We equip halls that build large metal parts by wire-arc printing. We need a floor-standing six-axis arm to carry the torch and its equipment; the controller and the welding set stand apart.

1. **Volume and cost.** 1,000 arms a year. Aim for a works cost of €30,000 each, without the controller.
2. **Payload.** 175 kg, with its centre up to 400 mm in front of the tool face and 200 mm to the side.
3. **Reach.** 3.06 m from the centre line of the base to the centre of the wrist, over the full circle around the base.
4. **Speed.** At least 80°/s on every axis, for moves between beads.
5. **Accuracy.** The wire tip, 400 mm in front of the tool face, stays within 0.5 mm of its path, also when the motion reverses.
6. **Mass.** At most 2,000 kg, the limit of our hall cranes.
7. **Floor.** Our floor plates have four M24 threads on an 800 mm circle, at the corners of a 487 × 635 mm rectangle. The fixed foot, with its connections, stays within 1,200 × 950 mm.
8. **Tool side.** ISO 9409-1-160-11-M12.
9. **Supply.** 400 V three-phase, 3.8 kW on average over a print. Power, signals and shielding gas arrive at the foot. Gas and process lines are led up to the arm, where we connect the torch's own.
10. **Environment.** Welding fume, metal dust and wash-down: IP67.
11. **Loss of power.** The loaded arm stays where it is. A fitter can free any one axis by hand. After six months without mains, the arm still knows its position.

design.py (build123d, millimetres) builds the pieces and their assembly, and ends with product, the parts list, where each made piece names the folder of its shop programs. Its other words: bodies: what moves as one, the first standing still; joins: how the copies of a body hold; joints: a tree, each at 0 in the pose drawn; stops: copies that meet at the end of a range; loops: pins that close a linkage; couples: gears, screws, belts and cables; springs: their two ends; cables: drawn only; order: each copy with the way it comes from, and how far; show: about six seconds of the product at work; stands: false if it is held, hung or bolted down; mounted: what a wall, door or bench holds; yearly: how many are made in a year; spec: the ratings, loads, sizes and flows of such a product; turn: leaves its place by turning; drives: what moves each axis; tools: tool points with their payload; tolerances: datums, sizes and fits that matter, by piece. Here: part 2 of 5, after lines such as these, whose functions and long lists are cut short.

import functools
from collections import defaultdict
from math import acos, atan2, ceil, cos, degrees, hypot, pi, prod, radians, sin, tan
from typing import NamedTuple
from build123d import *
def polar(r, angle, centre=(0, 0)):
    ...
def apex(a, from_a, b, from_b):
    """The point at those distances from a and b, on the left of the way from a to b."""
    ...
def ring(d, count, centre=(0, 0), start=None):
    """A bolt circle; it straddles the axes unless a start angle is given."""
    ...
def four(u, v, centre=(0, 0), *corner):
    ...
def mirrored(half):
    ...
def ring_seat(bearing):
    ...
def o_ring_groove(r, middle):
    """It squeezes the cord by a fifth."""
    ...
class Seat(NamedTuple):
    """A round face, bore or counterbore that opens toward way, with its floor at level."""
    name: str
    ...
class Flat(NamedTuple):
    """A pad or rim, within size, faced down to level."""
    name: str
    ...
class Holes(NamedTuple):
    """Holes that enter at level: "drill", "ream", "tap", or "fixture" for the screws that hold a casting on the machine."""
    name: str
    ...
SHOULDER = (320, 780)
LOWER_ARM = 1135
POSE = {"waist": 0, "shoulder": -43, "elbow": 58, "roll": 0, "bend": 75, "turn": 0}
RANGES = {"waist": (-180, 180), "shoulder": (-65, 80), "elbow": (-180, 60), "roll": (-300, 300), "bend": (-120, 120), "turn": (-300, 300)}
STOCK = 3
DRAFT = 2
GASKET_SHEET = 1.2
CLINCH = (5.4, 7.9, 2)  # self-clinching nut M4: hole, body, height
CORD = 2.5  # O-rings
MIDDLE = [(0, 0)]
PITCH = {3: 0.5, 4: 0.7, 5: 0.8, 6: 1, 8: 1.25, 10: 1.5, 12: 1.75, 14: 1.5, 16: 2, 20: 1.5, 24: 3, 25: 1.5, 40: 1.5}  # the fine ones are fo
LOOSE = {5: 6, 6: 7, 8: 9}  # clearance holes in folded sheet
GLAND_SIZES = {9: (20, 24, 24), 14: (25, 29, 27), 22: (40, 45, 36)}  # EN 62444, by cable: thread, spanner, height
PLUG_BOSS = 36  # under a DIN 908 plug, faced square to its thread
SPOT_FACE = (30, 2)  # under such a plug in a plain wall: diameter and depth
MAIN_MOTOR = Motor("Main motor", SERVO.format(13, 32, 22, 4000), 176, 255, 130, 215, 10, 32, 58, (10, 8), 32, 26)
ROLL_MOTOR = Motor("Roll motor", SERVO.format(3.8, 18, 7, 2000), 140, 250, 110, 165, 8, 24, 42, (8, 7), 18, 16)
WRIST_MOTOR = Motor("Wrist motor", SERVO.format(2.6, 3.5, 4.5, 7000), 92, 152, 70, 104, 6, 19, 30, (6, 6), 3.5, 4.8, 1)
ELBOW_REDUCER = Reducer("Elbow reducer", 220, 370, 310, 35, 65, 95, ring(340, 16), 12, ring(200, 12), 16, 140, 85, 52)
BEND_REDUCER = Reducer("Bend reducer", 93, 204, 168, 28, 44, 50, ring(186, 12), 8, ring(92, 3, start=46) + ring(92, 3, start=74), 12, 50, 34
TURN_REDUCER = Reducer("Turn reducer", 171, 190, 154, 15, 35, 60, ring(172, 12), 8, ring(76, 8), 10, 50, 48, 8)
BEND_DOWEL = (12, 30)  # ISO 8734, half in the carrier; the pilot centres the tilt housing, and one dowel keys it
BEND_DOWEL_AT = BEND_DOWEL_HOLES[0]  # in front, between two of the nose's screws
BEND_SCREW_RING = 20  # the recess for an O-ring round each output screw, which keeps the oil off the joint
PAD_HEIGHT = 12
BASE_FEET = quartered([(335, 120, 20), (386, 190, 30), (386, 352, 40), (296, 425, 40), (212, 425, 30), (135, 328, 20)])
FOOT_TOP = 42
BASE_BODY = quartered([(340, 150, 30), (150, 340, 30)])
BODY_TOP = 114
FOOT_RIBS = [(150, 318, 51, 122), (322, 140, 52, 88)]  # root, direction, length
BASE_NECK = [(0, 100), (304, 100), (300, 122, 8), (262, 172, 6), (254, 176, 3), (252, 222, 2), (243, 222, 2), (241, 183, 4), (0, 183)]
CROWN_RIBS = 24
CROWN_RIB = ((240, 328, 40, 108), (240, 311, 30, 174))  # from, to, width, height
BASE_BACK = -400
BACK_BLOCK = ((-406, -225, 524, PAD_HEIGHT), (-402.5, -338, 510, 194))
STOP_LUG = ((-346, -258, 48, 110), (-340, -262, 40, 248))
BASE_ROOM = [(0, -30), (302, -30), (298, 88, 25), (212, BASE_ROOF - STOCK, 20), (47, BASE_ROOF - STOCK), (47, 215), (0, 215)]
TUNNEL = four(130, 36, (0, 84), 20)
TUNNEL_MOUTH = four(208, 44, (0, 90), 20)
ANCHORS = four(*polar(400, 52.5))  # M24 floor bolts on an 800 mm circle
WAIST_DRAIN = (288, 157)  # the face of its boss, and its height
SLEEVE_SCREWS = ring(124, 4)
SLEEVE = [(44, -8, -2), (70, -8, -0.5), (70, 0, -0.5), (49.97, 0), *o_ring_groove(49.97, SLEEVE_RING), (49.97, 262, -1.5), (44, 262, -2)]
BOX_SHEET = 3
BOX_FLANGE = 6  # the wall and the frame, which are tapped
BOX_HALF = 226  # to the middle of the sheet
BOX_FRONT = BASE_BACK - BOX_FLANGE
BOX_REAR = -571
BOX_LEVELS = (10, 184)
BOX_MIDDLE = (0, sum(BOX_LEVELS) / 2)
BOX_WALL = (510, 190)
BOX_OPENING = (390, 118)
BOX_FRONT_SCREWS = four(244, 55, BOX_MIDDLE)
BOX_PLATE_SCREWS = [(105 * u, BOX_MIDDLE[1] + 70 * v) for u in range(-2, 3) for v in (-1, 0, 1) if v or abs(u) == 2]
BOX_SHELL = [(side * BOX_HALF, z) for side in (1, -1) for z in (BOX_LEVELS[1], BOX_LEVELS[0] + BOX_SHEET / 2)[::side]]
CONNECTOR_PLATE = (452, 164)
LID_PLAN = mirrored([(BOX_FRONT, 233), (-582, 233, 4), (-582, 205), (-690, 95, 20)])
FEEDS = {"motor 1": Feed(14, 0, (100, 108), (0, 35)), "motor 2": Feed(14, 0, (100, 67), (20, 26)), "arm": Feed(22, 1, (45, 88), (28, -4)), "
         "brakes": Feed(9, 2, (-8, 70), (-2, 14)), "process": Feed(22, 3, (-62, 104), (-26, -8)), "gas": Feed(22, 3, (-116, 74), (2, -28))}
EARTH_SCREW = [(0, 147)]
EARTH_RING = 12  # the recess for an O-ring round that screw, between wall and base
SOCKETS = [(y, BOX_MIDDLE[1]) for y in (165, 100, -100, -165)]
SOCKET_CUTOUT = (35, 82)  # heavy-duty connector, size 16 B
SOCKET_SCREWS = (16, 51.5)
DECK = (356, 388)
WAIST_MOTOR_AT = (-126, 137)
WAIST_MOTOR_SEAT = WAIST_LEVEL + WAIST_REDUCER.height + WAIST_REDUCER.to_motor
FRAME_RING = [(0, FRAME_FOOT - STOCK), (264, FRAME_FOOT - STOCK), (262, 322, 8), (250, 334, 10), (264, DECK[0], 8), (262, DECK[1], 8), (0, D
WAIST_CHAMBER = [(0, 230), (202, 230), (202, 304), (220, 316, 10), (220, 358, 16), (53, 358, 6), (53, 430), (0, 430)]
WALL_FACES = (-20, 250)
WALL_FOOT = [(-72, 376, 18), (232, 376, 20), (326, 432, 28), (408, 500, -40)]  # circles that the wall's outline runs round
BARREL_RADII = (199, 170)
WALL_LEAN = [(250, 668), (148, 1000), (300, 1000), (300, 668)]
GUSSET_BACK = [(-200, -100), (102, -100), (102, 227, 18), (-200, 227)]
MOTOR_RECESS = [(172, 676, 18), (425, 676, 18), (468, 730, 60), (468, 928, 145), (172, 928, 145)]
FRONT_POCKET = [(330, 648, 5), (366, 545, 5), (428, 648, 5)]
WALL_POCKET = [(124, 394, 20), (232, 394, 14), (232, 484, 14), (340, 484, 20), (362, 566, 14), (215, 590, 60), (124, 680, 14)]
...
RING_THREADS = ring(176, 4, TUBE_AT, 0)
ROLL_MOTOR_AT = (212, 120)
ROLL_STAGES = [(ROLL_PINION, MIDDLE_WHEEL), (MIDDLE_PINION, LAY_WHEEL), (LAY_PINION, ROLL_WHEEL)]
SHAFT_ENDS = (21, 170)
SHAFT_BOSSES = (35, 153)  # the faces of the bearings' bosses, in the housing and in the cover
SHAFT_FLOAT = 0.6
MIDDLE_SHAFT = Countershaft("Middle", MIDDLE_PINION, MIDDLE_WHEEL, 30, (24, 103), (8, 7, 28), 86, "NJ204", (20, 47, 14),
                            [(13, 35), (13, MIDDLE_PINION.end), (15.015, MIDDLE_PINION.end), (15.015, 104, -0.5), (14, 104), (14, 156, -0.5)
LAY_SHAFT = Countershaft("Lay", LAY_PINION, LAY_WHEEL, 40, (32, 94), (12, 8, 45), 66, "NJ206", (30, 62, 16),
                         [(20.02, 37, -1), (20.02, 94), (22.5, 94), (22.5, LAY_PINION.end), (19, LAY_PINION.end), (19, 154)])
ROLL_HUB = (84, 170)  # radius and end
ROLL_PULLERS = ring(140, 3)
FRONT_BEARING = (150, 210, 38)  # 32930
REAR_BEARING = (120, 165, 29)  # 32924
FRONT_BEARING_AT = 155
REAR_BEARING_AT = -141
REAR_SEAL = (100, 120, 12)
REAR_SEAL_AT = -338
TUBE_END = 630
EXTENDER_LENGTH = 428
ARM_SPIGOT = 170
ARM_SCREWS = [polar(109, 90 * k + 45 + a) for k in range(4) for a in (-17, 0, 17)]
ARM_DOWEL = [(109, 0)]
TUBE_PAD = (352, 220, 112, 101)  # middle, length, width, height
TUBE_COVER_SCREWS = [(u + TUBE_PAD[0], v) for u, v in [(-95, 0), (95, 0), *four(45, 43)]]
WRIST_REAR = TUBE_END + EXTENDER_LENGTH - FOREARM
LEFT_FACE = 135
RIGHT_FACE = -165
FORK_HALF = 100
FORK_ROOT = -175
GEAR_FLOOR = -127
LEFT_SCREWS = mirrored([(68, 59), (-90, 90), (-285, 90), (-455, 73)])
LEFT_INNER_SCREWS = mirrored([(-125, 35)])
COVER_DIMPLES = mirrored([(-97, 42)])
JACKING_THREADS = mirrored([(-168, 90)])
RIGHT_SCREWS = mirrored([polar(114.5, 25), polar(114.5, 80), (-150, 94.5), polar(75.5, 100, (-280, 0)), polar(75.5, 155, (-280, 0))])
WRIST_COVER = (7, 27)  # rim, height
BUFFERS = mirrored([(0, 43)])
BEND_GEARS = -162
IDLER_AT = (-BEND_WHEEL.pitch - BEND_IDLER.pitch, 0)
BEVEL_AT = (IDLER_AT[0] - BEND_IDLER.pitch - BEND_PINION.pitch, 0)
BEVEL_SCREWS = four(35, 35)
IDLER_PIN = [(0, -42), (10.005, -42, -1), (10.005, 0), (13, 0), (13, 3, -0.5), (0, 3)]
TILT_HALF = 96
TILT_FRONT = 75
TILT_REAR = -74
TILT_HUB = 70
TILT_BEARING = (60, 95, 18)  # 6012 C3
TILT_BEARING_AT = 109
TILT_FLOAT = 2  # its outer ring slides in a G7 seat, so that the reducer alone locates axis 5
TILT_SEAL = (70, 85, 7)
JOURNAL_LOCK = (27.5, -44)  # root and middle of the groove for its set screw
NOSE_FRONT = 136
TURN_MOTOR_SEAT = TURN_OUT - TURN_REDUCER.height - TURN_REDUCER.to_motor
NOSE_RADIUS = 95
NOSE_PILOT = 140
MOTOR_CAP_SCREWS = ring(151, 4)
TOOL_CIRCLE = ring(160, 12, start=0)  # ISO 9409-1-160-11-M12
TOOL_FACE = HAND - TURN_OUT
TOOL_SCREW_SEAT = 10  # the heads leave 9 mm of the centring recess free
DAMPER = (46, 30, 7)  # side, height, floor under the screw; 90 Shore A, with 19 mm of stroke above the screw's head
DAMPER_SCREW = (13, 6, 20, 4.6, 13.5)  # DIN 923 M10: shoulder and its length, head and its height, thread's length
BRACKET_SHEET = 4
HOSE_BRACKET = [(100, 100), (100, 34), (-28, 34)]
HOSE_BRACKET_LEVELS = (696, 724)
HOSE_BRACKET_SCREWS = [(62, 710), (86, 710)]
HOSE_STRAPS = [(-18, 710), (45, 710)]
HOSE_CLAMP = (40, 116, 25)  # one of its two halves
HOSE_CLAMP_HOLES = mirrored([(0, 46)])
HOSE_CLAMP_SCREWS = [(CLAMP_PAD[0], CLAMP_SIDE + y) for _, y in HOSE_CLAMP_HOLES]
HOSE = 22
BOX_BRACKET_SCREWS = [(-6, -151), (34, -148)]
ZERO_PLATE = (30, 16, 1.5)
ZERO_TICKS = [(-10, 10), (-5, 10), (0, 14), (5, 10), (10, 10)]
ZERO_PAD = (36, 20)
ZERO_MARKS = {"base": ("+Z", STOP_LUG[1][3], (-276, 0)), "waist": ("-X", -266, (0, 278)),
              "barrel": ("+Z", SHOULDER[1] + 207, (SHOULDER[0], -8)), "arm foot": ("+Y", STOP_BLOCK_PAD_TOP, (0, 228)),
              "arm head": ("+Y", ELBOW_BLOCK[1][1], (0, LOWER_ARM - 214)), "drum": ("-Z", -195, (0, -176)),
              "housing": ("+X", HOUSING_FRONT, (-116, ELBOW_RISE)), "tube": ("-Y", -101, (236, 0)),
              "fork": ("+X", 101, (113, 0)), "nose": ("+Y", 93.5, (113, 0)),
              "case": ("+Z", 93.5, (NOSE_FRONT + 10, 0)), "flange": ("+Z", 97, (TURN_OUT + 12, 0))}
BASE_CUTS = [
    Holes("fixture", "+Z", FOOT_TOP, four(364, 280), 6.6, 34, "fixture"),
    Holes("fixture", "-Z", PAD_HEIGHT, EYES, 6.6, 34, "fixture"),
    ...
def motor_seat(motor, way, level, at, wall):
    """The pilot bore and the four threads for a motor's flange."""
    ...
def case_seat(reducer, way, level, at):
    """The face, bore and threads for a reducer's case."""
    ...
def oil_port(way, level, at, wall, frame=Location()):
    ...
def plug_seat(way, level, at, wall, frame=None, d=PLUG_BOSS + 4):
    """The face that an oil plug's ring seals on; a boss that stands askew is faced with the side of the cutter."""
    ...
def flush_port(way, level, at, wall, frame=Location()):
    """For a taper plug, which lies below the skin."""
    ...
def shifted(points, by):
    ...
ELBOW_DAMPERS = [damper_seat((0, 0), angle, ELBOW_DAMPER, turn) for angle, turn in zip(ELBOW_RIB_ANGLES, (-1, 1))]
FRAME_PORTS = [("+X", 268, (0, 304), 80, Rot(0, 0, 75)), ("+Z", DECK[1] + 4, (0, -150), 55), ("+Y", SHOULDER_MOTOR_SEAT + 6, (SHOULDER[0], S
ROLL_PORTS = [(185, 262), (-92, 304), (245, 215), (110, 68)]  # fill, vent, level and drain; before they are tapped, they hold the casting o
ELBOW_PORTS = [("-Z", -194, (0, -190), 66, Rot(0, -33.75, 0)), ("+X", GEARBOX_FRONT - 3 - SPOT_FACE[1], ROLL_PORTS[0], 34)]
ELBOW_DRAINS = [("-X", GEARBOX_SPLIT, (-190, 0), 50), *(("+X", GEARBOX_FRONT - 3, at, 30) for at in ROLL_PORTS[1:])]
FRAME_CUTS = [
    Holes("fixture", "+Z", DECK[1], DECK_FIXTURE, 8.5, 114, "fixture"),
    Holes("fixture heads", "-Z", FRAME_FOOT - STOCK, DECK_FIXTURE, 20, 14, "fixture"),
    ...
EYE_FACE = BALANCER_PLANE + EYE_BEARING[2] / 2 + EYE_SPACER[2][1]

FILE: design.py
ARM_CUTS = [
    *(cut for z, inner, outer, reducer in ARM_HUBS for cut in (
        Holes("fixture", "+Y", inner + STOCK, ring(254, 2, (0, z), 0), 6.6, 50, "fixture"),
        Holes("fixture heads", "+Y", inner + STOCK, ring(254, 2, (0, z), 0), 16, 12, "fixture"),
        Seat("reducer face", "+Y", inner, [(0, z)], 312, 6),
        Seat("reducer pilot", "+Y", inner - 6, [(0, z)], reducer.spigot, 6, 1),
        Seat("cap face", "-Y", outer, [(0, z)], 318, 40),
        Seat("screw face", "-Y", inner - HUB_FLOOR, [(0, z)], 238, 6),
        Holes("reducer screws", "+Y", inner, shifted(reducer.out_holes, (0, z)), 17.5, HUB_FLOOR + 2),
        Holes("cap screws", "-Y", outer, shifted(CAP_SCREWS, (0, z)), 6, 16, "tap"))),
    Seat("eye face", "-Y", EYE_FACE, [CRANK_AT], 72, 6),
    Seat("eye pin bore", "-Y", EYE_FACE + 39, [CRANK_AT], 49.98, 39, 1),
    Holes("eye pin screw", "-Y", EYE_FACE + 39, [CRANK_AT], 16, 36, "tap"),
    Holes("dress pack threads", "+Y", -180, ARM_BOSSES, 8, 12, "tap"),
    Holes("clip thread", "+Y", SMALL_BOSSES[1][2], [SMALL_BOSSES[1][1]], 8, 10, "tap"),
]
SHELL_CUTS = [
    Holes("fixture", "-X", SHELL_REAR - 5, ring(384, 4, start=60), 6.6, 50, "fixture"),
    Holes("fixture heads", "-X", SHELL_REAR - 5, ring(384, 4, start=60), 16, 14, "fixture"),
    Seat("cover face", "-X", SHELL_REAR, MIDDLE, 416, 10),
    Seat("cover pilot", "-X", SHELL_REAR + 12, MIDDLE, COVER_PILOT, 12, 1),
    Seat("nose face", "+X", SHELL_FRONT, MIDDLE, 124, 8),
    Seat("guide bore", "+X", GUIDE_BOSS - 1, MIDDLE, GUIDE_BORE, SHELL_FRONT - GUIDE_BOSS + 1, 1),
    *(cut for way, out in (("+Y", 1), ("-Y", -1)) for cut in (
        Seat("trunnion face", way, out * TRUNNION_HALF, MIDDLE, 112, 8),
        Seat("bush bore", way, out * (TRUNNION_HALF - TRUNNION_BUSH[2]), MIDDLE, *TRUNNION_BUSH[1:3], 1))),
    Holes("cover screws", "-X", SHELL_REAR, BALANCER_SCREWS, 12, 21, "tap"),
    Holes("clamp screws", "+Z", CLAMP_PAD[1], HOSE_CLAMP_SCREWS, 6, 13, "tap"),
]
BALANCER_COVER_CUTS = [
    Holes("fixture", "-X", -36, LID_SCREWS, 6.8, 26, "fixture"),
    Seat("screw seats", "-X", COVER_SEAT, BALANCER_SCREWS, 20, 12),
    Holes("cover screws", "-X", COVER_SEAT, BALANCER_SCREWS, 13.5, 14),
    Holes("lid screws", "-X", -36, LID_SCREWS, 8, 25, "tap"),
]
MOTOR_CENTRES, MIDDLE_CENTRES, LAY_CENTRES = (pinion.pitch + wheel.pitch for pinion, wheel in ROLL_STAGES)
LAY_AT = polar(LAY_CENTRES, 4, TUBE_AT)
MIDDLE_AT = apex(ROLL_MOTOR_AT, MOTOR_CENTRES, LAY_AT, MIDDLE_CENTRES)
COUNTERSHAFTS = [(LAY_SHAFT, LAY_AT), (MIDDLE_SHAFT, MIDDLE_AT)]
DRUM_FIXTURE = [polar(176, a) for a in (0, -22.5, -45, -67.5, -112.5, -135, -157.5)]
ELBOW_CUTS = [
    Holes("fixture", "-X", GEARBOX_SPLIT + 7, ROLL_PORTS, 6.6, 28, "fixture"),
    Holes("fixture", "-Y", DRUM_FACE - STOCK, DRUM_FIXTURE, 8.5, 118, "fixture"),
    Holes("fixture heads", "-Y", DRUM_FACE - STOCK, DRUM_FIXTURE, 20, 14, "fixture"),
    Seat("drum face", "-Y", DRUM_FACE, MIDDLE, 390, 6),
    *case_seat(ELBOW_REDUCER, "-Y", DRUM_FACE, (0, 0))[1:],
    Flat("motor 3 pad", "+Y", ELBOW_MOTOR_SEAT, MIDDLE, (176, 176)),
    *motor_seat(MAIN_MOTOR, "+Y", ELBOW_MOTOR_SEAT, (0, 0), 28),
    Flat("gearbox rim", "-X", GEARBOX_SPLIT, [(54, 200)], (480, 370), STOCK + 1),
    Seat("rear bearing", "-X", REAR_BEARING_AT, [TUBE_AT], ring_seat(REAR_BEARING), 37, 1),
    *(cut for shaft, at in COUNTERSHAFTS for cut in (
        Seat(f"{shaft.name} shaft bearing", "-X", GEARBOX_FRONT - SHAFT_ENDS[0], [at], ring_seat(shaft.bearing), SHAFT_BOSSES[0] - SHAFT_ENDS[0], 0.5),
        Seat(f"{shaft.name} shaft relief", "-X", GEARBOX_FRONT - SHAFT_ENDS[0] + 1, [at], shaft.bearing[1] - 11, 2))),
    Seat("front face", "+X", HOUSING_FRONT, [TUBE_AT], 266, 6),
    Seat("front bearing", "+X", FRONT_BEARING_AT, [TUBE_AT], ring_seat(FRONT_BEARING), HOUSING_FRONT - FRONT_BEARING_AT, 1),
    Flat("motor 4 pad", "+X", GEARBOX_FRONT, [ROLL_MOTOR_AT], (140, 140)),
    *motor_seat(ROLL_MOTOR, "+X", GEARBOX_FRONT, ROLL_MOTOR_AT, 10),
    Seat("pinion way", "+X", GEARBOX_FRONT - 30, [ROLL_MOTOR_AT], 50, 21),
    Holes("cover screws", "-X", GEARBOX_SPLIT, GEARBOX_SCREWS, 8, 18, "tap"),
    Holes("cover dowels", "-X", GEARBOX_SPLIT, GEARBOX_DOWELS, GEARBOX_DOWEL[0] - 0.02, GEARBOX_DOWEL_SEAT, "ream"),
    Holes("equipment threads", "+Z", TOP_PAD[2], [(x, y) for x, _ in TOP_PADS for y in (-55, 55)], 12, 20, "tap"),
    Holes("bracket screws", "+Y", -112, BOX_BRACKET_SCREWS, 8, 15, "tap"),
    *(Holes("damper screw", "+Z", 0, MIDDLE, 10, 22, "tap", seat) for seat in ELBOW_DAMPERS),
    plug_seat(*ELBOW_PORTS[0]),
    plug_seat(*ELBOW_PORTS[1], d=SPOT_FACE[0]),
    *(cut for port in ELBOW_PORTS for cut in oil_port(*port)),
    *(cut for port in ELBOW_DRAINS for cut in flush_port(*port)),
]
GEAR_COVER_CUTS = [
    Flat("joint face", "+X", GEARBOX_SPLIT, [(54, 200)], (480, 370)),
    *(cut for shaft, at in COUNTERSHAFTS for cut in (
        Seat(f"{shaft.name} shaft bearing", "+X", GEARBOX_FRONT - SHAFT_ENDS[1] - SHAFT_FLOAT, [at], ring_seat(shaft.bearing), SHAFT_ENDS[1] + SHAFT_FLOAT - SHAFT_BOSSES[1], 0.5),
        Seat(f"{shaft.name} shaft relief", "+X", GEARBOX_FRONT - SHAFT_ENDS[1] - 2, [at], shaft.bearing[1] - 9, 3))),
    Seat("seal seat", "+X", REAR_SEAL_AT, [TUBE_AT], REAR_SEAL[1], 14, 1),
    Seat("screw seats", "-X", GEAR_SCREW_SEAT, SEATED_SCREWS, 16, 4),
    Holes("screws", "+X", GEARBOX_SPLIT, GEARBOX_SCREWS, 9, 64),
    Holes("dowel", "+X", GEARBOX_SPLIT, GEARBOX_DOWELS[1:], *COVER_DOWEL_HOLE, "ream"),
    Holes("dress pack threads", "-X", GEAR_COVER_LEVELS[2], RING_THREADS, 8, 12, "tap"),
]
TUBE_CUTS = [
    Holes("flange screws", "+X", TUBE_END, ARM_SCREWS, 13.5, 27),
    Holes("dowel", "+X", TUBE_END, ARM_DOWEL, 9.98, 12, "ream"),
    Holes("cover screws", "+Y", TUBE_PAD[3], TUBE_COVER_SCREWS, 5, 10, "tap"),
]
EXTENDER_CUTS = [
    Holes("rear threads", "-X", 0, ARM_SCREWS, 12, 28, "tap"),
    Holes("rear dowel", "-X", 0, ARM_DOWEL, 10.05, 14, "ream"),
    Holes("flange screws", "+X", EXTENDER_LENGTH, ARM_SCREWS, 13.5, 27),
    Holes("front dowel", "+X", EXTENDER_LENGTH, ARM_DOWEL, 9.98, 12, "ream"),
]
BEND_SEAT = -TILT_HALF - BEND_REDUCER.flange_from
WRIST_FIXTURE = mirrored([(-385, 40), (-440, 30)])
WRIST_PLUGS = [("-Y", level, at, 0) for level, at in zip((-144, -128, -128, -144), WRIST_FIXTURE)]
FLANGE_FIXTURE = four(26, 108)
WRIST_CUTS = [
    Holes("fixture", "-Y", -150, WRIST_FIXTURE, 6.8, 85, "fixture"),
    Holes("fixture", "-X", WRIST_REAR - STOCK, FLANGE_FIXTURE, 6.6, 70, "fixture"),
    Holes("fixture heads", "-X", WRIST_REAR - STOCK, FLANGE_FIXTURE, 18, 14, "fixture"),
    Flat("left rim", "+Y", LEFT_FACE, [(-212, 0)], (640, 220)),
    Seat("tilt bearing", "+Y", TILT_BEARING_AT - TILT_FLOAT, MIDDLE, TILT_BEARING[1] + 0.03, LEFT_FACE - TILT_BEARING_AT + TILT_FLOAT, 1),
    Seat("tilt seal", "+Y", FORK_HALF - 1, MIDDLE, TILT_SEAL[1], TILT_BEARING_AT - TILT_FLOAT - FORK_HALF + 1, 0.5),
    Flat("gearbox pad", "+Y", -FORK_HALF, [BEVEL_AT], (96, 96)),
    Flat("right rim", "-Y", RIGHT_FACE, [(-120, 0)], (500, 260)),
    Seat("reducer face", "-Y", BEND_SEAT, MIDDLE, BEND_REDUCER.flange + 2, 6),
    Seat("reducer bore", "-Y", 1 - FORK_HALF, MIDDLE, BEND_REDUCER.body, 25, 1),
    Seat("idler face", "-Y", BEND_GEARS - 2, [IDLER_AT], 40, 6),
    Seat("gearbox screw face", "-Y", GEAR_FLOOR + 2, [BEVEL_AT], 118, 4),
    Seat("gearbox pilot", "-Y", 1 - FORK_HALF, [BEVEL_AT], 60, 26, 1),
    Seat("flange face", "-X", WRIST_REAR, MIDDLE, 252, 6),
    Seat("flange pilot", "-X", WRIST_REAR + 7, MIDDLE, ARM_SPIGOT, 7, 1),
    Holes("idler pin", "-Y", BEND_GEARS - 2, [IDLER_AT], 19.98, 30, "ream"),
    Holes("idler screw", "-Y", BEND_GEARS + 28, [IDLER_AT], 5, 20, "tap"),
    Holes("flange threads", "-X", WRIST_REAR, ARM_SCREWS, 12, 28, "tap"),
    Holes("dowel", "-X", WRIST_REAR, ARM_DOWEL, 10.05, 14, "ream"),
    Holes("left cover screws", "+Y", LEFT_FACE, LEFT_SCREWS + LEFT_INNER_SCREWS, 6, 14, "tap"),
    Holes("right cover screws", "-Y", RIGHT_FACE, RIGHT_SCREWS, 6, 14, "tap"),
    Holes("reducer screws", "-Y", BEND_SEAT, BEND_REDUCER.case_holes, 8, 16, "tap"),
    Holes("gearbox screws", "-Y", GEAR_FLOOR + 2, shifted(BEVEL_SCREWS, BEVEL_AT), 9, 27),
    Holes("buffers", "+X", FORK_ROOT, BUFFERS, 8, 15, "tap"),
    *(cut for port in WRIST_PLUGS for cut in flush_port(*port)),
]
CABLE_COVER_CUTS = [
    Flat("joint face", "-Z", 0, [(-212, 0)], (640, 220)),
    Seat("screw pockets", "+Z", 4, LEFT_SCREWS + LEFT_INNER_SCREWS, 12, 26),
    Holes("screws", "-Z", 0, LEFT_SCREWS + LEFT_INNER_SCREWS, 6.6, 6),
    Holes("jacking threads", "-Z", 0, JACKING_THREADS, 5, 20, "tap"),
    Holes("dimples", "+Z", WRIST_COVER[1], COVER_DIMPLES, 5, 1.5),
]
WRIST_PORTS = [("+Z", WRIST_COVER[1] - SPOT_FACE[1], at, 20) for at in mirrored([(-80, 65)])]
WRIST_GEAR_COVER_CUTS = [
    Flat("joint face", "-Z", 0, [(-120, 0)], (500, 260)),
    Seat("screw pockets", "+Z", 4, RIGHT_SCREWS, 12, 26),
    Holes("screws", "-Z", 0, RIGHT_SCREWS, 6.6, 6),
    *(plug_seat(*port, d=SPOT_FACE[0]) for port in WRIST_PORTS),
    *(oil_port(*port)[0]._replace(depth=15) for port in WRIST_PORTS),
]
JOURNAL_SCREW = (0, TILT_BEARING_AT + TILT_BEARING[2] + JOURNAL_LOCK[1])
TILT_CUTS = [
    Seat("front face", "+X", TILT_FRONT, MIDDLE, 200, 6),
    Seat("nose pilot", "+X", TURN_MOTOR_SEAT - 1, MIDDLE, NOSE_PILOT, 13, 1),
    Seat("cap face", "-X", TILT_REAR, MIDDLE, 176, 6),
    Seat("reducer face", "-Y", -TILT_HALF, MIDDLE, 146, 6),
    Seat("reducer pilot", "-Y", 5 - TILT_HALF, MIDDLE, BEND_REDUCER.spigot, 5, 0.5),
    Seat("journal face", "+Y", TILT_HALF, MIDDLE, 146, 6),
    Seat("journal bore", "+Y", 56, MIDDLE, 59.98, 40, 1),
    Holes("set screw", "+Z", TILT_HUB - 1, [JOURNAL_SCREW], 8, 44, "tap"),
    Holes("nose screws", "+X", TILT_FRONT, TURN_REDUCER.case_holes, 8, 22, "tap"),
    Holes("cap screws", "-X", TILT_REAR, MOTOR_CAP_SCREWS, 5, 13, "tap"),
    Seat("ring recesses", "-Y", 0.8 * CORD - TILT_HALF, BEND_REDUCER.out_holes, BEND_SCREW_RING, 0.8 * CORD),
    Holes("reducer screws", "-Y", -TILT_HALF, BEND_REDUCER.out_holes, BEND_REDUCER.out_screw, 23, "tap"),
    Holes("reducer dowel", "-Y", -TILT_HALF, [BEND_DOWEL_AT], BEND_DOWEL[0] - 0.02, BEND_DOWEL[1] / 2, "ream"),
]
NOSE_PORTS = [("+X", NOSE_RADIUS, (0, 97), 32, Rot(0, 0, angle)) for angle in (60, 240)]
NOSE_CUTS = [
    Flat("seat of the zero plate", "+X", ZERO_MARKS["nose"][1], [ZERO_MARKS["nose"][2][::-1]], (60, 24)),
    *(cut for port in NOSE_PORTS for cut in flush_port(*port)),
    Holes("reducer screws", "+Z", NOSE_FRONT, TURN_REDUCER.case_holes, 9, 70),
    Holes("motor screws", "-Z", TURN_MOTOR_SEAT, ring(WRIST_MOTOR.circle, 4), 6, 13, "tap"),
]
MOTOR_CAP_CUTS = [Seat("joint face", "-Z", 0, MIDDLE, 176, 6), Holes("screws", "-Z", 0, MOTOR_CAP_SCREWS, 5.5, 11)]
TOOL_FLANGE_CUTS = [
    Flat("seat of the zero plate", "+Y", ZERO_MARKS["flange"][1], [(0, TOOL_FACE / 2)], (72, 40)),
    Holes("reducer screws", "+Z", TOOL_SCREW_SEAT, TURN_REDUCER.out_holes, 11, TOOL_SCREW_SEAT + 2),
    Holes("tool screws", "+Z", TOOL_FACE, TOOL_CIRCLE[1:], 12, TOOL_FACE + 2, "tap"),
    Holes("tool dowel", "+Z", TOOL_FACE, TOOL_CIRCLE[:1], 12, TOOL_FACE, "ream"),
]
SLEEVE_CUTS = [Holes("screws", "-Z", SLEEVE[0][1], SLEEVE_SCREWS, 6.6, 10)]
STOP_PIN_CUTS = [Holes("pivot", "+X", STOP_PIN[1][0], MIDDLE, 12.5, 42)]
TRUNNION_PIN_CUTS = [Holes("puller thread", "+Z", 0, MIDDLE, 12, 24, "tap")]
EYE_PIN_CUTS = [Holes("puller thread", "+Z", EYE_PIN[-1][1], MIDDLE, 20, 30, "tap")]  # a screw in it jacks the pin out, against a rod in the arm's blind thread
ROLL_WHEEL_CUTS = [Holes("puller threads", "+Z", ROLL_HUB[1], ROLL_PULLERS, 12, 18, "tap")]
IDLER_PIN_CUTS = [Holes("screw", "+Z", IDLER_PIN[-1][1], MIDDLE, 5.5, 47)]
ROD_EYE_CUTS = [
    Seat("shoulder", "+Z", -ROD_EYE[1] / 2 - 1, MIDDLE, 82, ROD_EYE[1] + 1),
    Seat("bearing seat", "+Z", -EYE_BEARING[2] / 2, MIDDLE, ring_seat(EYE_BEARING), (ROD_EYE[1] + EYE_BEARING[2]) / 2, 1),
    Seat("rod face", "-X", -EYE_NECK, MIDDLE, 84, 6),
    Holes("rod thread", "-X", -EYE_NECK, MIDDLE, ROD_THREAD, 52, "tap"),
]

BOX_WALL_CUTS = [Holes("glands", "+Z", BOX_FLANGE, [feed.gland for feed in FEEDS.values() if feed.d == d], size[0], BOX_FLANGE + 4, "tap") for d, size in GLAND_SIZES.items()]
EARTH_RECESS = Seat("ring recess", "+Z", BOX_FLANGE - 0.8 * CORD, EARTH_SCREW, EARTH_RING, 0.8 * CORD)
BOX_FRAME_CUTS = [Holes("plate screws", "+Z", BOX_FLANGE, BOX_PLATE_SCREWS, 5, BOX_FLANGE + 2, "tap")]
SOCKET_HOLES = [p for at in SOCKETS for p in four(*SOCKET_SCREWS, at)]
BOARD_COVER_CUTS = [Holes("lid screws", "+Z", COVER_SHEET, shifted(BATTERY_LID_SCREWS, BATTERY_AT), 4, 7, "tap"), Holes("board posts", "+Z", COVER_SHEET, shifted(BRAKE_POSTS, KEYPAD_AT), 4, 7, "tap"),
                    Holes("service socket", "+Z", COVER_SHEET, [SERVICE_SOCKET_AT], 20, 9, "tap"), Holes("keypad screws", "+Z", COVER_SHEET, shifted(KEYPAD_SCREWS, KEYPAD_AT), 3, 7, "tap")]
HOSE_CLAMP_CUTS = [Holes("hoses", "+X", HOSE_CLAMP[0] / 2, [(y, HOSE_CLAMP[2]) for y in (-26, 0, 26)], HOSE - 1, 42), Holes("screws", "+Z", HOSE_CLAMP[2], HOSE_CLAMP_HOLES, 6.6, 27)]


# Sketches and features that the pieces share

WAYS = {"+X": Vector(1, 0, 0), "-X": Vector(-1, 0, 0), "+Y": Vector(0, 1, 0), "-Y": Vector(0, -1, 0), "+Z": Vector(0, 0, 1), "-Z": Vector(0, 0, -1)}
DRILL_POINT = 0.3  # height of a 118 degree point, in diameters
CUT = Mode.SUBTRACT


def facing(way, level=0, at=(0, 0)):
    """The plane that looks toward way; at holds the other two coordinates, in the order x, y, z."""
    origin = list(at)
    origin.insert("XYZ".index(way[1]), level)
    return Plane(tuple(origin), (0, 1, 0) if way[1] == "X" else (1, 0, 0), WAYS[way])


def corners_of(points):
    """For each corner its one point, the two ends of its chamfer, or the three points of its arc."""
    out = []
    for before, corner, after in zip([points[-1], *points], points, [*points[1:], points[0]]):
        p, size = Vector(corner[:2]), corner[2] if len(corner) > 2 else 0
        a, b = (Vector(before[:2]) - p).normalized(), (Vector(after[:2]) - p).normalized()
        if size > 0:
            half = acos(a.dot(b)) / 2
            out.append([p + a * (size / tan(half)), p + (a + b).normalized() * (size / sin(half) - size), p + b * (size / tan(half))])
        else:
            out.append([p - a * size, p - b * size] if size else [p])
    return out


def face_through(corners):
    edges = []
    for corner, after in zip(corners, [*corners[1:], corners[0]]):
        if len(corner) > 1:
            edges.append(Edge.make_three_point_arc(*corner) if len(corner) == 3 else Edge.make_line(*corner))
        edges.append(Edge.make_line(corner[-1], after[0]))
    face = Face(Wire(edges))
    return face if face.normal_at().Z > 0 else face_through([corner[::-1] for corner in corners[::-1]])


def outline(points):
    return face_through(corners_of(points))


def belt(circles, inset=0):
    """The outline that runs anticlockwise round circles (u, v, radius); a negative radius is a hollow."""
    circles = [(u, v, r - inset) for u, v, r in circles]
    normals = [degrees(atan2(b[1] - a[1], b[0] - a[0]) - acos((a[2] - b[2]) / hypot(b[0] - a[0], b[1] - a[1]))) for a, b in zip(circles, [*circles[1:], circles[0]])]
    corners = []
    for (u, v, r), start, end in zip(circles, [normals[-1], *normals], normals):
        sweep_by = (end - start) % 360 - (360 if r < 0 else 0)
        corners.append([Vector(polar(r, start + sweep_by * k / 2, (u, v))) for k in range(3)])
    return face_through(corners)


def oblong(length, width, at=(0, 0)):
    """A slot with round ends, along whichever of its two sizes is the larger."""
    r = min(length, width) / 2
    return belt([(at[0] + side * (length / 2 - r), at[1] + side * (width / 2 - r), r) for side in (1, -1)])


def panel(length, width, corner=0, at=(0, 0)):
    return outline(four(length / 2, width / 2, at, corner))


def disc(d, at=(0, 0)):
    return Face(Wire.make_circle(d / 2, Plane((*at, 0))))


def turned(profile, way="+Z", at=(0, 0), mode=Mode.ADD):
    plane = facing(way, 0, at)
    return revolve(plane.location * Plane.XZ.location * outline(profile), Axis(plane.origin, plane.z_dir), mode=mode)


def sector(profile, angles, at=(0, 0), mode=Mode.ADD):
    """A part of a ring about a crosswise axis, between two angles that rise from X toward Z."""
    revolve(Pos(at[0], 0, at[1]) * Rot(0, -angles[0], 0) * outline(profile), Axis((at[0], 0, at[1]), (0, -1, 0)), angles[1] - angles[0], mode=mode)


def laid(face, axis, level):
    """A sketch laid square to an axis, its coordinates in the order x, y, z."""
    return facing({"X": "+X", "Y": "-Y", "Z": "+Z"}[axis], level).location * face


def slab(faces, axis, start, end, edge=0, taper=0, mode=Mode.ADD):
    """Sketches extruded along an axis from start to end; edge rounds the far end."""
    way = WAYS[("+" if end > start else "-") + axis]
    solids = []
    for face in faces if isinstance(faces, list) else [faces]:
        face = laid(face, axis, start)
        with BuildPart(mode=Mode.PRIVATE) as block:
            extrude(face if face.normal_at().dot(way) > 0 else -face, abs(end - start), taper=taper)
            if edge:
                fillet(block.faces().sort_by(Axis((0, 0, 0), way))[-1].edges(), edge)
        solids.append(block.part)
    return add(solids, mode=mode)


def rounds(d, at, axis, start, end, edge=0, taper=0, mode=Mode.ADD):
    """Round bosses, or with CUT plain holes."""
    profile = [(0, start), (d / 2, start), (d / 2 - abs(end - start) * tan(radians(taper)), end, edge), (0, end)]
    return add([turned(profile, "+" + axis, spot, Mode.PRIVATE) for spot in at], mode=mode)


def lofted(sections, axis, ruled=True, mode=Mode.ADD):
    return loft([laid(face, axis, level) for face, level in sections], ruled=ruled, mode=mode)


def wedge(sections, corner):
    """A drafted rib or block between two sections (from, to, width, height), with rounded edges."""
    low, high = ([Vector(x, y, z) for x, y in four((b - a) / 2, width / 2, ((a + b) / 2, 0))] for a, b, width, z in sections)
    sides = [[low[k - 1], low[k], high[k], high[k - 1]] for k in range(4)]
    block = Solid(Shell([Face(Wire.make_polygon(points)) for points in (low[::-1], high, *sides)]))
    return block.fillet(corner, [edge for edge in block.edges() if abs((edge @ 0).Z - (edge @ 1).Z) > 1])


def tap_pitch(cut):
    return cut.pitch or PITCH.get(cut.d)


def tap_drill(cut):
    return round(cut.d - tap_pitch(cut) + 0.01, 1)


def hole_depth(cut):
    """How deep the drill's full diameter goes: past a thread or a reamed length."""
    return cut.depth + (3 * tap_pitch(cut) if cut.kind == "tap" else 0.5 if cut.kind == "ream" else 0)


def pilot_drill(cut):
    return tap_drill(cut) if cut.kind == "tap" else round(cut.d - 0.25, 1) if cut.kind == "ream" else cut.d


def cutter(cut):
    """What one seat, flat or hole takes away, on its own plane."""
    if isinstance(cut, Flat):
        return Solid.extrude(panel(*cut.size), (0, 0, cut.depth))
    r = cut.d / 2
    if isinstance(cut, Seat):
        mouth = [(r, cut.depth - cut.lead), (r + cut.lead, cut.depth)] if cut.lead else [(r, cut.depth)]
        profile = [(0, 0), (r, 0), *mouth, (0, cut.depth)]
    else:
        core, deep = pilot_drill(cut) / 2, hole_depth(cut)
        step = [(r, -cut.depth), (core, -cut.depth)] if core < r else []
        profile = [(0, 1), (r, 1), *step, (core, -deep), (0, -deep - 2 * core * DRILL_POINT)]
    return Solid.revolve(Plane.XZ.location * outline(profile), 360, Axis.Z)


def machine(cuts):
    for kinds in ((Flat, Seat), (Holes,)):
        tools = [cut.frame * facing(cut.way, cut.level, at).location * cutter(cut) for cut in cuts if isinstance(cut, kinds) for at in cut.at]
        if tools:
            add(tools, mode=CUT)


def machined(blank, cuts):
    with BuildPart() as piece:
        add(blank)
        machine(cuts)
    return piece.part


def lathed(profile, cuts=(), way="+Z"):
    with BuildPart() as piece:
        turned(profile, way)
        machine(cuts)
    return piece.part


def tube_profile(bore, outside, start, end, edge=0):
    return [(bore / 2, start, -edge if bore else 0), (outside / 2, start, -edge), (outside / 2, end, -edge), (bore / 2, end, -edge if bore else 0)]


def plate(face, thickness, openings=(), cuts=()):
    """A flat piece, cut from sheet."""
    with BuildPart() as piece:
        extrude(face, thickness)
        if openings:
            extrude(list(openings), thickness, mode=CUT)
        machine(cuts)
    return piece.part


def gasket(face, openings):
    return plate(face, GASKET_SHEET, openings)


def discs(d, points):
    return [disc(d, at) for at in points]


def folded(middle, thickness):
    """The section of a sheet with square bends, from its middle line; the inside radius is one thickness."""
    points = [Vector(p) for p in middle]
    normals = [Vector(0, 0, 1).cross(b - a).normalized() for a, b in zip(points, points[1:])]
    sides = []
    for side in (1, -1):
        edge = [tuple(points[0] + normals[0] * (side * thickness / 2))[:2]]
        for p, a, b in zip(points[1:], normals, normals[1:]):
            edge.append((*tuple(p + (a + b) * (side * thickness / 2))[:2], thickness * (1 if a.cross(b).Z * side > 0 else 2)))
        sides.append([*edge, tuple(points[-1] + normals[-1] * (side * thickness / 2))[:2]])
    return outline(sides[0] + sides[1][::-1])


def toothed(gear):
    """A 20 degree involute spur gear; one tooth stands on X."""
    pressure = radians(20)
    base, root = gear.pitch * cos(pressure), gear.tip - 2.25 * gear.module
    involute = lambda r: tan(acos(min(base / r, 1))) - acos(min(base / r, 1))
    thick = (gear.module * (pi / 2 + 2 * gear.shift * tan(pressure)) - gear.backlash) / (2 * gear.pitch) + involute(gear.pitch)
    start = max(base, root)
    flank = [(r, degrees(thick - involute(r))) for r in (start + (gear.tip - start) * f for f in (0, 0.45, 1))]
    half = [[(root, flank[0][1])], flank] if root < base else [flank]
    tooth = [*([(r, -a) for r, a in corner] for corner in half), *(corner[::-1] for corner in half[::-1])]
    face = face_through([[Vector(polar(r, a + k * 360 / gear.teeth)) for r, a in corner] for k in range(gear.teeth) for corner in tooth])
    extrude(Pos(0, 0, gear.start) * face, gear.end - gear.start, clean=False)


def keyway_top(bore, key):
    """From the axis to the floor of a hub's DIN 6885 keyway."""
    return bore / 2 + 0.4 * key[1] + 0.4


def keyway(bore, key, start, end):
    top = keyway_top(bore, key)
    slab(panel(top, key[0], 0, (top / 2, 0)), "Z", start, end, mode=CUT)


def shaft_key(d, key, start, end):
    """The key that a bought shaft comes with."""
    slab(oblong(key[0] - 0.04, end - start, (0, (start + end) / 2)), "X", d / 4, d / 2 + 0.4 * key[1])


def zero_pad(mark, height, lengthwise=True):
    """A cast pad for a zero plate."""
    way, level, at = ZERO_MARKS[mark]
    length, width = ZERO_PAD if lengthwise else ZERO_PAD[::-1]
    slab(panel(length + 2, width + 2, 4, at), way[1], level - height * sum(WAYS[way]), level, taper=DRAFT)


def plug_boss(way, level, at, wall, frame=Location()):
    """A cast boss for an oil plug, with stock on its face."""
    out = sum(WAYS[way])
    add(frame * rounds(PLUG_BOSS, [at], way[1], level - 24 * out, level + STOCK * out, 2, mode=Mode.PRIVATE))


# Base

@functools.cache
def base_skin():
    with BuildPart() as base:
        slab(outline(BASE_FEET), "Z", PAD_HEIGHT, FOOT_TOP, 6, DRAFT)
        slab(outline(BASE_BODY), "Z", PAD_HEIGHT, BODY_TOP, 10, DRAFT)
        rounds(96, ANCHORS, "Z", PAD_HEIGHT, -STOCK, taper=10)
        turned(BASE_NECK)
        for x, y, angle, length in FOOT_RIBS:
            rib = wedge(((-30, length, 32, FOOT_TOP - 8), (-26, 14, 24, BODY_TOP - 2)), 8)
            add([Pos(a * x, b * y) * Rot(0, 0, degrees(atan2(b * sin(radians(angle)), a * cos(radians(angle))))) * rib for a, b in four(1, 1)])
        add([wedge(BACK_BLOCK, 3), wedge(STOP_LUG, 6)])
        with PolarLocations(0, CROWN_RIBS, 180 / CROWN_RIBS):
            add(wedge(CROWN_RIB, 6))
        slab(panel(PLUG_BOSS - 4, 2 * PLUG_BOSS, 4, (0, WAIST_DRAIN[0] - PLUG_BOSS + 1)), "Z", BODY_TOP - 2, CROWN_RIB[1][3] - 2, taper=1.3)
    return base.part


def base_room():
    with BuildPart() as room:
        turned(BASE_ROOM)
        slab(outline(TUNNEL), "X", -150, BASE_BACK)
        slab(outline(TUNNEL_MOUTH), "X", BASE_BACK - 12, -322, 12)
    return room.part


def make_base():
    return machined(base_skin() - base_room(), BASE_CUTS)


def make_cable_sleeve():
    return lathed(SLEEVE, SLEEVE_CUTS)


def make_box_wall():
    return plate(panel(*BOX_WALL, 4, BOX_MIDDLE), BOX_FLANGE, discs(LOOSE[6], BOX_FRONT_SCREWS + EARTH_SCREW), [*BOX_WALL_CUTS, EARTH_RECESS])


def make_box_shell():
    with BuildPart() as shell:
        slab(folded(BOX_SHELL, BOX_SHEET), "X", BOX_FRONT, BOX_REAR + BOX_FLANGE)
    return shell.part


def make_box_frame():
    half, (low, high) = BOX_HALF + BOX_SHEET / 2, BOX_LEVELS
    face = outline([(half, high), (-half, high), (-half, low, 2 * BOX_SHEET), (half, low, 2 * BOX_SHEET)])
    return plate(face, BOX_FLANGE, [panel(*BOX_OPENING, 8, BOX_MIDDLE)], BOX_FRAME_CUTS)


def make_box_lid():
    return plate(outline(LID_PLAN), BOX_SHEET)


def make_box_gasket():
    return gasket(panel(*CONNECTOR_PLATE, 3, BOX_MIDDLE), [panel(*BOX_OPENING, 8, BOX_MIDDLE), *discs(LOOSE[5], BOX_PLATE_SCREWS)])


def make_connector_plate():
    openings = [*discs(LOOSE[5], BOX_PLATE_SCREWS), *discs(CLINCH[0], SOCKET_HOLES), *(panel(*SOCKET_CUTOUT, 3, at) for at in SOCKETS)]
    return plate(panel(*CONNECTOR_PLATE, 3, BOX_MIDDLE), BOX_SHEET, openings)


# Frame

def balancer_line(lean):
    """Length and rise of the line from the trunnions to the eye, with the lower arm at that angle."""
    eye = (Pos(SHOULDER[0], 0, SHOULDER[1]) * Rot(0, lean, 0) * Pos(CRANK_AT[0], 0, CRANK_AT[1])).position
    return hypot(eye.X - TRUNNION[0], eye.Z - TRUNNION[1]), degrees(atan2(eye.Z - TRUNNION[1], eye.X - TRUNNION[0]))


def frame_wall():
    with BuildPart() as wall:
        sections = [(belt([*WALL_FOOT, (*SHOULDER, r)]), y) for r, y in zip(BARREL_RADII, (WALL_FACES[0] + 2, WALL_FACES[1]))]
        lofted(sections, "Y")
        slab(outline(WALL_LEAN), "X", -200, 600, mode=CUT)
        outer = wall.faces().filter_by(lambda f: f.normal_at().Y > 0.9)
        fillet([e for e in outer.edges() if sum(e.is_same(other) for other in outer.edges()) == 1], 7)
        slab(outline(GUSSET_BACK), "Z", 300, 1000, mode=CUT)
        rounds(2 * BARREL_RADII[0] - 1, [SHOULDER], "Y", WALL_FACES[0] + 2, WALL_FACES[0] - STOCK, taper=45)
        slab(outline(LIFTING_LUG), "Y", 100, 142, 4)
        slab(outline(MOTOR_RECESS), "Y", 260, SHOULDER_MOTOR_SEAT - 2, 8, mode=CUT)
        slab(panel(164, 164, 10, SHOULDER), "Y", SHOULDER_MOTOR_SEAT - 4, SHOULDER_MOTOR_SEAT + STOCK)
        slab(outline(FRONT_POCKET), "Y", 260, 108, 4, mode=CUT)
        slab(outline(BACK_POCKET), "X", 90, 130, 8, mode=CUT)
        rounds(40, GUSSET_BOSSES, "Y", WALL_FACES[1] - 2, WALL_FACES[1] + 6, 2, 20)
        rounds(32, TIP_BOSS, "Y", WALL_FACES[1] - 8, WALL_FACES[1] + 6, 2, 10)
        slab(belt(GUSSET_PAD), "Y", WALL_FACES[1] - 2, WALL_FACES[1] + 2, 1.5)
        slab(outline(BOARD_COVER), "Y", WALL_FACES[1] - 10, BOARD_FACE + STOCK)
    return wall.part


def frame_cradle():
    with BuildPart() as cradle:
        lofted([(belt(ear), BALANCER_PLANE + out * CRADLE[1]) for ear, out in zip(EARS, (-1, 1))], "Y")
        trough = lambda r, low, right, left: outline([(BALANCER_PLANE - r, 800), (BALANCER_PLANE - r, low, right), (BALANCER_PLANE + r, low, left), (BALANCER_PLANE + r, 800)])
        slab(trough(CRADLE[1], 380, 190, 4), "X", -500, -150, mode=Mode.INTERSECT)
        lofted([(outline(plan), z) for plan, z in zip(EAR_HEEL, EAR_HEEL_LEVELS)], "Z")
        slab(trough(CRADLE[0], 438, 150, 150), "X", -500, -150, mode=CUT)
        lofted([(outline(plan), z) for plan, z in zip((SHELF_ROOT, SHELF, SHELF), SHELF_LEVELS)], "Z")
        slab(outline(CRADLE_POCKET), "Z", 620, SHELF_LEVELS[2] - 3, 8, mode=CUT)
        for start, end in SHELF_POCKETS:
            revolve(Rot(0, 0, start) * Plane.XZ.location * outline(SHELF_POCKET), Axis.Z, end - start, mode=CUT)
        swing = turned([(0, -240), (214, -240), (214, -150), (176, -104), (176, 0), (0, 0)], "+X", mode=Mode.PRIVATE)
        add(Pos(TRUNNION[0], BALANCER_PLANE, TRUNNION[1]) * Rot(0, -balancer_line(RANGES["shoulder"][1])[1], 0) * swing, mode=CUT)
    return cradle.part


@functools.cache
def frame_skin():
    with BuildPart() as frame:
        turned(FRAME_RING)
        add(frame_wall())
        add(frame_cradle())
        slab(outline(STOP_PIN_BOSS), "Z", DECK[0] - 0.5, STOP_PIN_PIVOT + STOP_PIN_POCKET[2] + 12, 10)
        slab(panel(170, 170, 14, WAIST_MOTOR_AT), "Z", WAIST_MOTOR_SEAT + STOCK, DECK[0] - 4, 8)
        sector(FRAME_LUG, (FRAME_LUGS[0], FRAME_LUGS[0] + FRAME_LUG_SPANS[0]), SHOULDER)
        sector(FRAME_LUG, (FRAME_LUGS[1] - FRAME_LUG_SPANS[1], FRAME_LUGS[1]), SHOULDER)
        for port in FRAME_PORTS:
            plug_boss(*port)
        slab(panel(*GLAND_PAD), "X", GUSSET_BACK[1][0] + 2, GLAND_FACE - STOCK)
        slab(oblong(*RING_PAD), "Y", 250, FRAME_RING[1][0], 1)
        zero_pad("waist", 12)
        zero_pad("barrel", 19)
    return frame.part


def frame_room():
    with BuildPart() as room:
        turned(WAIST_CHAMBER)
        turned(SHOULDER_CHAMBER, "+Y", SHOULDER)
        slab(outline(BOARD_ROOM), "Y", WALL_FACES[1] + 30, BOARD_FLOOR, 6)
        slab(outline(WALL_POCKET), "Y", WALL_FACES[0] - 1, BOARD_FLOOR - 22, 10)
        rounds(58, [WAIST_MOTOR_AT], "Z", 310, WAIST_MOTOR_SEAT)
        rounds(MAIN_MOTOR.pilot - 2 * STOCK, [WAIST_MOTOR_AT], "Z", WAIST_MOTOR_SEAT - 10 + STOCK, WAIST_MOTOR_SEAT + 10)
        rounds(60 - 2 * STOCK, [TRUNNION], "Y", BALANCER_PLANE - CRADLE[1] - 10, BALANCER_PLANE + CRADLE[1] + 10)
        slab(panel(*STOP_PIN_POCKET[:2], 14, STOP_PIN_AT), "Z", DECK[0] - 10, STOP_PIN_PIVOT + STOP_PIN_POCKET[2])
    return room.part


def make_frame():
    return machined(frame_skin() - frame_room(), FRAME_CUTS)


def make_stop_pin():
    return lathed(STOP_PIN, STOP_PIN_CUTS)


def battery_window(at=(0, 0)):
    return panel(BATTERY[0] + 4, BATTERY[1] + 4, 4, at)


def make_board_cover():
    openings = [*discs(6.6, BOARD_COVER_SCREWS), oblong(*KEYPAD_SLOT, KEYPAD_AT), battery_window(BATTERY_AT)]
    return plate(outline(BOARD_COVER), COVER_SHEET, openings, BOARD_COVER_CUTS)


def make_board_gasket():
    return gasket(outline(BOARD_COVER), [outline(BOARD_ROOM), *discs(7, BOARD_COVER_SCREWS)])


def make_battery_lid():
    return plate(panel(*BATTERY_LID, 8), COVER_SHEET, discs(5, BATTERY_LID_SCREWS))


def make_battery_gasket():
    return gasket(panel(*BATTERY_LID, 8), [battery_window(), *discs(5, BATTERY_LID_SCREWS)])


def make_keypad():
    with BuildPart() as keypad:
        slab(oblong(*KEYPAD), "Z", 0, 5, 2, 5)
        rounds(13, BUTTONS, "Z", 5, 8, 1.5, 10)
        rounds(18, BUTTONS, "Z", 0, 3.5, taper=DRAFT, mode=CUT)  # each button hangs in a thin web
        rounds(8, BUTTONS, "Z", 3.5, SWITCH_HEIGHT + 0.5 - COVER_SHEET - STANDOFF, taper=DRAFT)  # plungers
        rounds(3.4, KEYPAD_SCREWS, "Z", 0, 5, mode=CUT)
    return keypad.part


def make_brake_board():
    return plate(panel(*BRAKE_BOARD), BOARD, discs(BOARD_HOLE, BRAKE_POSTS))


def make_measuring_board():
    return plate(panel(*MEASURING_BOARD), BOARD, discs(BOARD_HOLE, MEASURING_POSTS))


def make_damper():
    side, height, floor = DAMPER
    hole, recess = DAMPER_SCREW[0] / 2, DAMPER_SCREW[2] / 2 + 0.5
    with BuildPart() as damper:
        slab(panel(side, side, 6), "Z", 0, height, 3, DRAFT)
        turned([(0, 0), (hole, 0), (hole, floor), (recess, floor), (recess + 0.5, height), (0, height)], mode=CUT)
    return damper.part


def make_hose_bracket():
    with BuildPart() as bracket:
        slab(folded(HOSE_BRACKET, BRACKET_SHEET), "Z", *HOSE_BRACKET_LEVELS)
        rounds(LOOSE[8], HOSE_BRACKET_SCREWS, "X", 90, 110, mode=CUT)
        rounds(LOOSE[5], HOSE_STRAPS, "Y", 25, 45, mode=CUT)
    return bracket.part


def make_zero_plate():
    with BuildPart() as mark:
        slab(panel(*ZERO_PLATE[:2], 2), "Z", 0, ZERO_PLATE[2])
        slab([panel(0.15, length, 0, (x, 0)) for x, length in ZERO_TICKS], "Z", ZERO_PLATE[2], ZERO_PLATE[2] - 0.3, mode=CUT)
    return mark.part


# Lower arm

def arm_beam(rows, wall=0):
    lofted([(outline(four((x1 - x0) / 2 - wall, (y1 - y0) / 2 - wall, ((x0 + x1) / 2, (y0 + y1) / 2), ARM_CORNER - wall)), z) for z, x0, x1, y0, y1 in rows], "Z", ruled=False)


@functools.cache
def lower_arm_skin():
    with BuildPart() as arm:
        arm_beam(ARM_ROWS)
        lofted([(panel(x1 - x0 + 2 * ARM_SEAM[0], ARM_SEAM[1], 3, ((x0 + x1) / 2, (y0 + y1) / 2)), z) for z, x0, x1, y0, y1 in ARM_ROWS], "Z", ruled=False)
        turned(ARM_FOOT, "+Y")
        turned(ARM_HEAD, "+Y", (0, LOWER_ARM))
        rounds(EYE_RELIEF[0], [CRANK_AT], "Y", *EYE_RELIEF[1:], 6, mode=CUT)
        slab(belt([(0, 0, 140), (*CRANK_AT, 56)]), "Y", -101, -156, 10)
        rounds(74, [CRANK_AT], "Y", -150, EYE_FACE - STOCK, taper=10)
        sector(STOP_BLOCK, STOP_BLOCK_ANGLES)
        sector(STOP_BLOCK_POCKET, STOP_BLOCK_POCKET_ANGLES, mode=CUT)
        slab([Rot(0, 0, angle) * panel(*STOP_BLOCK_PAD) for angle in STOP_BLOCK_PADS], "Y", STOP_BLOCK_PAD_TOP - 12, STOP_BLOCK_PAD_TOP, 1.5)
        sector(ELBOW_BLOCK, ELBOW_BLOCK_ANGLES, (0, LOWER_ARM))
        lofted([(panel(length, height, 8, (0, LOWER_ARM - r)), y) for length, height, r, y in ELBOW_BLOCK_ROOT], "Y")
        rounds(46, ARM_BOSSES, "Y", -200, -180, 3, 15)
        for d, at, top in SMALL_BOSSES:
            rounds(d + 6, [at], "Y", top - 22, top, 2, 8)
        slab(oblong(*ARM_PAD), "Y", -194, -186, 1.5)
        for at, top in FRONT_BOSSES:
            rounds(52, [at], "X", top - 28, top, 4, 10)
        for x, z in OUTER_BOSSES:
            face = min(ARM_ROWS, key=lambda row: abs(row[0] - z))[3]
            rounds(44, [(x, z)], "Y", face + 8, face - 10, 3, 15)
        for z, inner, outer, _ in ARM_HUBS:
            rounds(HUB_RECESS, [(0, z)], "Y", outer - 40, inner - HUB_FLOOR - STOCK, 4, mode=CUT)
    return arm.part


def lower_arm_room():
    with BuildPart() as room:
        arm_beam([(z, x0, x1, y0, y1 - ARM_BACKING.get(z, 0)) for z, x0, x1, y0, y1 in ARM_ROWS], ARM_WALL)
        rounds(2 * 196, MIDDLE, "Y", 0, -500, mode=CUT)
        rounds(2 * 178, [(0, LOWER_ARM)], "Y", 0, -500, mode=CUT)
        thickness, low, high = ELBOW_BLOCK_RIB
        slab([oblong(thickness, high - low, (x, (low + high) / 2)) for x in ELBOW_BLOCK_RIBS], "Y", 0, -500, mode=CUT)
        sector(STOP_BLOCK_ROOM, (STOP_BLOCK_ANGLES[0] + 5, STOP_BLOCK_ANGLES[1] - 5))
        slab([oblong(*CORE_HOLE, at) for at in CORE_HOLES], "Y", -280, -150)
        rounds(HARNESS_BUSH[1], [HARNESS_HOLE], "Y", -330, -200)
        rounds(64, [(45, -215)], "Z", 100, 260)  # the harness comes in from the foot
    return room.part


def make_lower_arm():
    return machined(lower_arm_skin() - lower_arm_room(), ARM_CUTS)

def make_arm_cap():
    windows = [Rot(0, 0, 120 * k) * oblong(110, 44, (0, 92)) for k in range(3)]
    return plate(disc(CAP[0]), CAP[2], [disc(CAP[1]), *windows, *discs(6.6, CAP_SCREWS)])


# Balancer

@functools.cache
def balancer_shell_skin():
    with BuildPart() as shell:
        turned(SHELL, "+X")
        turned(mirrored([(0, TRUNNION_HALF + 6), (50, TRUNNION_HALF + STOCK), (54, 168, 10), (75, 140)]), "+Y")
        slab(panel(HOSE_CLAMP[0] + 2, HOSE_CLAMP[1] + 10, 8, (CLAMP_PAD[0] + 2, CLAMP_SIDE)), "Z", 150, CLAMP_PAD[1], 2, DRAFT)
    return shell.part


def balancer_shell_room():
    return lathed(SHELL_ROOM, way="+X")


def make_balancer_shell():
    return machined(balancer_shell_skin() - balancer_shell_room(), SHELL_CUTS)


def make_balancer_cover():
    with BuildPart() as cover:
        turned(BALANCER_COVER, "+X")
        turned([(210, 0), (COVER_SPIGOT / 2, 0), *o_ring_groove(COVER_SPIGOT / 2, COVER_RING), (COVER_SPIGOT / 2, 10), (210, 10)], "+X", mode=CUT)
        machine(BALANCER_COVER_CUTS)
    return cover.part


def make_balancer_lid():
    return plate(disc(BALANCER_LID[0]), BALANCER_LID[1], discs(9, LID_SCREWS))


def make_piston():
    return lathed(PISTON)


def make_piston_rod():
    return lathed(ROD)


def rod_eye_skin():
    circles = [(0, 0, ROD_EYE[0] / 2), (6 - EYE_NECK - STOCK, 26, 6), (6 - EYE_NECK - STOCK, -26, 6)]
    with BuildPart() as eye:
        lofted([(belt(circles, 0.8 * abs(side)), side * ROD_EYE[1] / 2) for side in (-1, 0, 1)], "Z")
    return eye.part


def make_rod_eye():
    return machined(rod_eye_skin(), ROD_EYE_CUTS)


def make_guide_ring():
    return lathed(GUIDE_RING)


def make_guide_tube():
    return lathed(GUIDE_TUBE)


def spring_length():
    return SHELL_STEPS[0][1] - (balancer_line(POSE["shoulder"])[0] - EYE_NECK - ROD_LENGTH - PISTON_HUB + PISTON_RIM)


def make_spring(name):
    outside, wire, *_ = SPRINGS[name]
    return lathed(tube_profile(outside - 2 * wire, outside, 0, spring_length()))


def make_trunnion_pin():
    return lathed(TRUNNION_PIN, TRUNNION_PIN_CUTS)


def make_eye_pin():
    return lathed(EYE_PIN, EYE_PIN_CUTS)


def make_eye_spacer():
    return lathed(EYE_SPACER)


def hose_clamp_outline(grown=0):
    return panel(HOSE_CLAMP[0] + 2 * grown, HOSE_CLAMP[1] + 2 * grown, 8 + grown)


def make_hose_clamp():
    with BuildPart() as clamp:
        slab(hose_clamp_outline(), "Z", 0, HOSE_CLAMP[2])
        machine(HOSE_CLAMP_CUTS)
    return clamp.part


# Elbow

@functools.cache
def elbow_housing_skin():
    with BuildPart() as housing:
        turned(BARREL, "+X", TUBE_AT)
        slab(outline(SADDLE), "Y", -50, -160, 25)
        slab(outline(MOTOR_CHANNEL), "Y", 200, ELBOW_MOTOR_SEAT - 4, mode=CUT)
        turned(DRUM, "+Y")
        slab(panel(200, 200, 0, (DRUM_FACE, 0)), "X", GEARBOX_SPLIT, GEARBOX_SPLIT - 20, mode=CUT)  # a flat, so that it stands on the gearbox's rim
        sector(ELBOW_RIB, ELBOW_RIB_ANGLES)
        slab(belt(GEARBOX), "X", GEARBOX_SPLIT - STOCK, GEARBOX_FRONT - 3, 8)
        slab(belt(GEARBOX, GEARBOX_RIM), "X", GEARBOX_SPLIT - 10, GEARBOX_SPLIT + 7, 3, mode=CUT)
        for shaft, at in COUNTERSHAFTS:
            rounds(shaft.bearing[1] + 21, [at], "X", GEARBOX_SPLIT + 9, GEARBOX_FRONT - SHAFT_BOSSES[0], taper=10)
        slab([panel(TOP_PAD[0] + 8, TOP_PAD[1] + 8, 16, at) for at in TOP_PADS], "Z", 270, TOP_PAD[2], 4, 3)
        slab(panel(170, 170, 14), "Y", ELBOW_MOTOR_SEAT - 6, ELBOW_MOTOR_SEAT + STOCK)
        slab(panel(132, 132, 12, ROLL_MOTOR_AT), "X", GEARBOX_FRONT - 20, GEARBOX_FRONT + STOCK)
        plug_boss(*ELBOW_PORTS[0])
        zero_pad("drum", 20)
    return housing.part


def elbow_housing_room():
    with BuildPart() as room:
        turned(BARREL_ROOM, "+X", TUBE_AT)
        slab(outline(BARREL_FLOOR), "Y", -100, 100, mode=CUT)
        turned(ELBOW_CHAMBER, "+Y")
        slab(outline(SADDLE_ROOM), "Y", -30, -136, 14)
        rounds(44, [ROLL_MOTOR_AT], "X", GEARBOX_SPLIT, GEARBOX_FRONT + 10)
        rounds(ROLL_MOTOR.pilot - 2 * STOCK, [ROLL_MOTOR_AT], "X", GEARBOX_FRONT - 10 + STOCK, GEARBOX_FRONT + 10)
    return room.part


def make_elbow_housing():
    return machined(elbow_housing_skin() - elbow_housing_room(), ELBOW_CUTS)


def gear_cover_room():
    shoulder, back, _ = GEAR_COVER_LEVELS
    with BuildPart() as room:
        lofted([(belt(GEARBOX, 11), GEARBOX_SPLIT + STOCK), (belt(GEARBOX, 15), shoulder + 4), (belt(GEAR_COVER_BACK, 36), back + GEAR_COVER_WALL)], "X")
        rounds(38, GEARBOX_SCREWS + GEARBOX_DOWELS, "X", back, GEARBOX_SPLIT + STOCK, taper=1.2, mode=CUT)
        for shaft, at in COUNTERSHAFTS:
            rounds(shaft.bearing[1] + 25, [at], "X", back, GEARBOX_FRONT - SHAFT_BOSSES[1], 2, 5, CUT)
            rounds(shaft.bearing[1] - 4, [at], "X", GEARBOX_FRONT - SHAFT_BOSSES[1] + 1, GEARBOX_FRONT - SHAFT_ENDS[1] + 1.5, 2, 3)
        turned([(0, shoulder), (56, shoulder), (54, REAR_SEAL_AT - 4), (0, REAR_SEAL_AT - 4)], "+X", TUBE_AT)
    return room.part


def beyond_gearbox(at):
    """The nearest point that lies clear outside the gear cover."""
    return tuple(belt(GEARBOX, -12).outer_wire().closest_points(Vector(at))[0])[:2]


def gear_cover_skin():
    shoulder, back, lip = GEAR_COVER_LEVELS
    with BuildPart() as cover:
        lofted([(belt(GEARBOX), GEARBOX_SPLIT + STOCK), (belt(GEARBOX, 4), shoulder), (belt(GEAR_COVER_BACK, 34), back)], "X")
        fillet(cover.edges().filter_by_position(Axis.X, back - 1, shoulder + 1).filter_by(lambda e: e.bounding_box().size.X < 1), 12)
        for at in GEARBOX_SCREWS:
            lofted([(belt([(*at, r), (*beyond_gearbox(at), r + 3)]), x) for r, x in ((8.5, GEAR_POCKET_FLOOR), (11, back))], "X", mode=CUT)
        turned([(0, back + 2), (108, back + 2), (104, lip, 6), (0, lip)], "+X", TUBE_AT)
        turned([(0, REAR_SEAL_AT - 4), (57, REAR_SEAL_AT - 4), (72, lip), (0, lip)], "+X", TUBE_AT, CUT)
    return cover.part
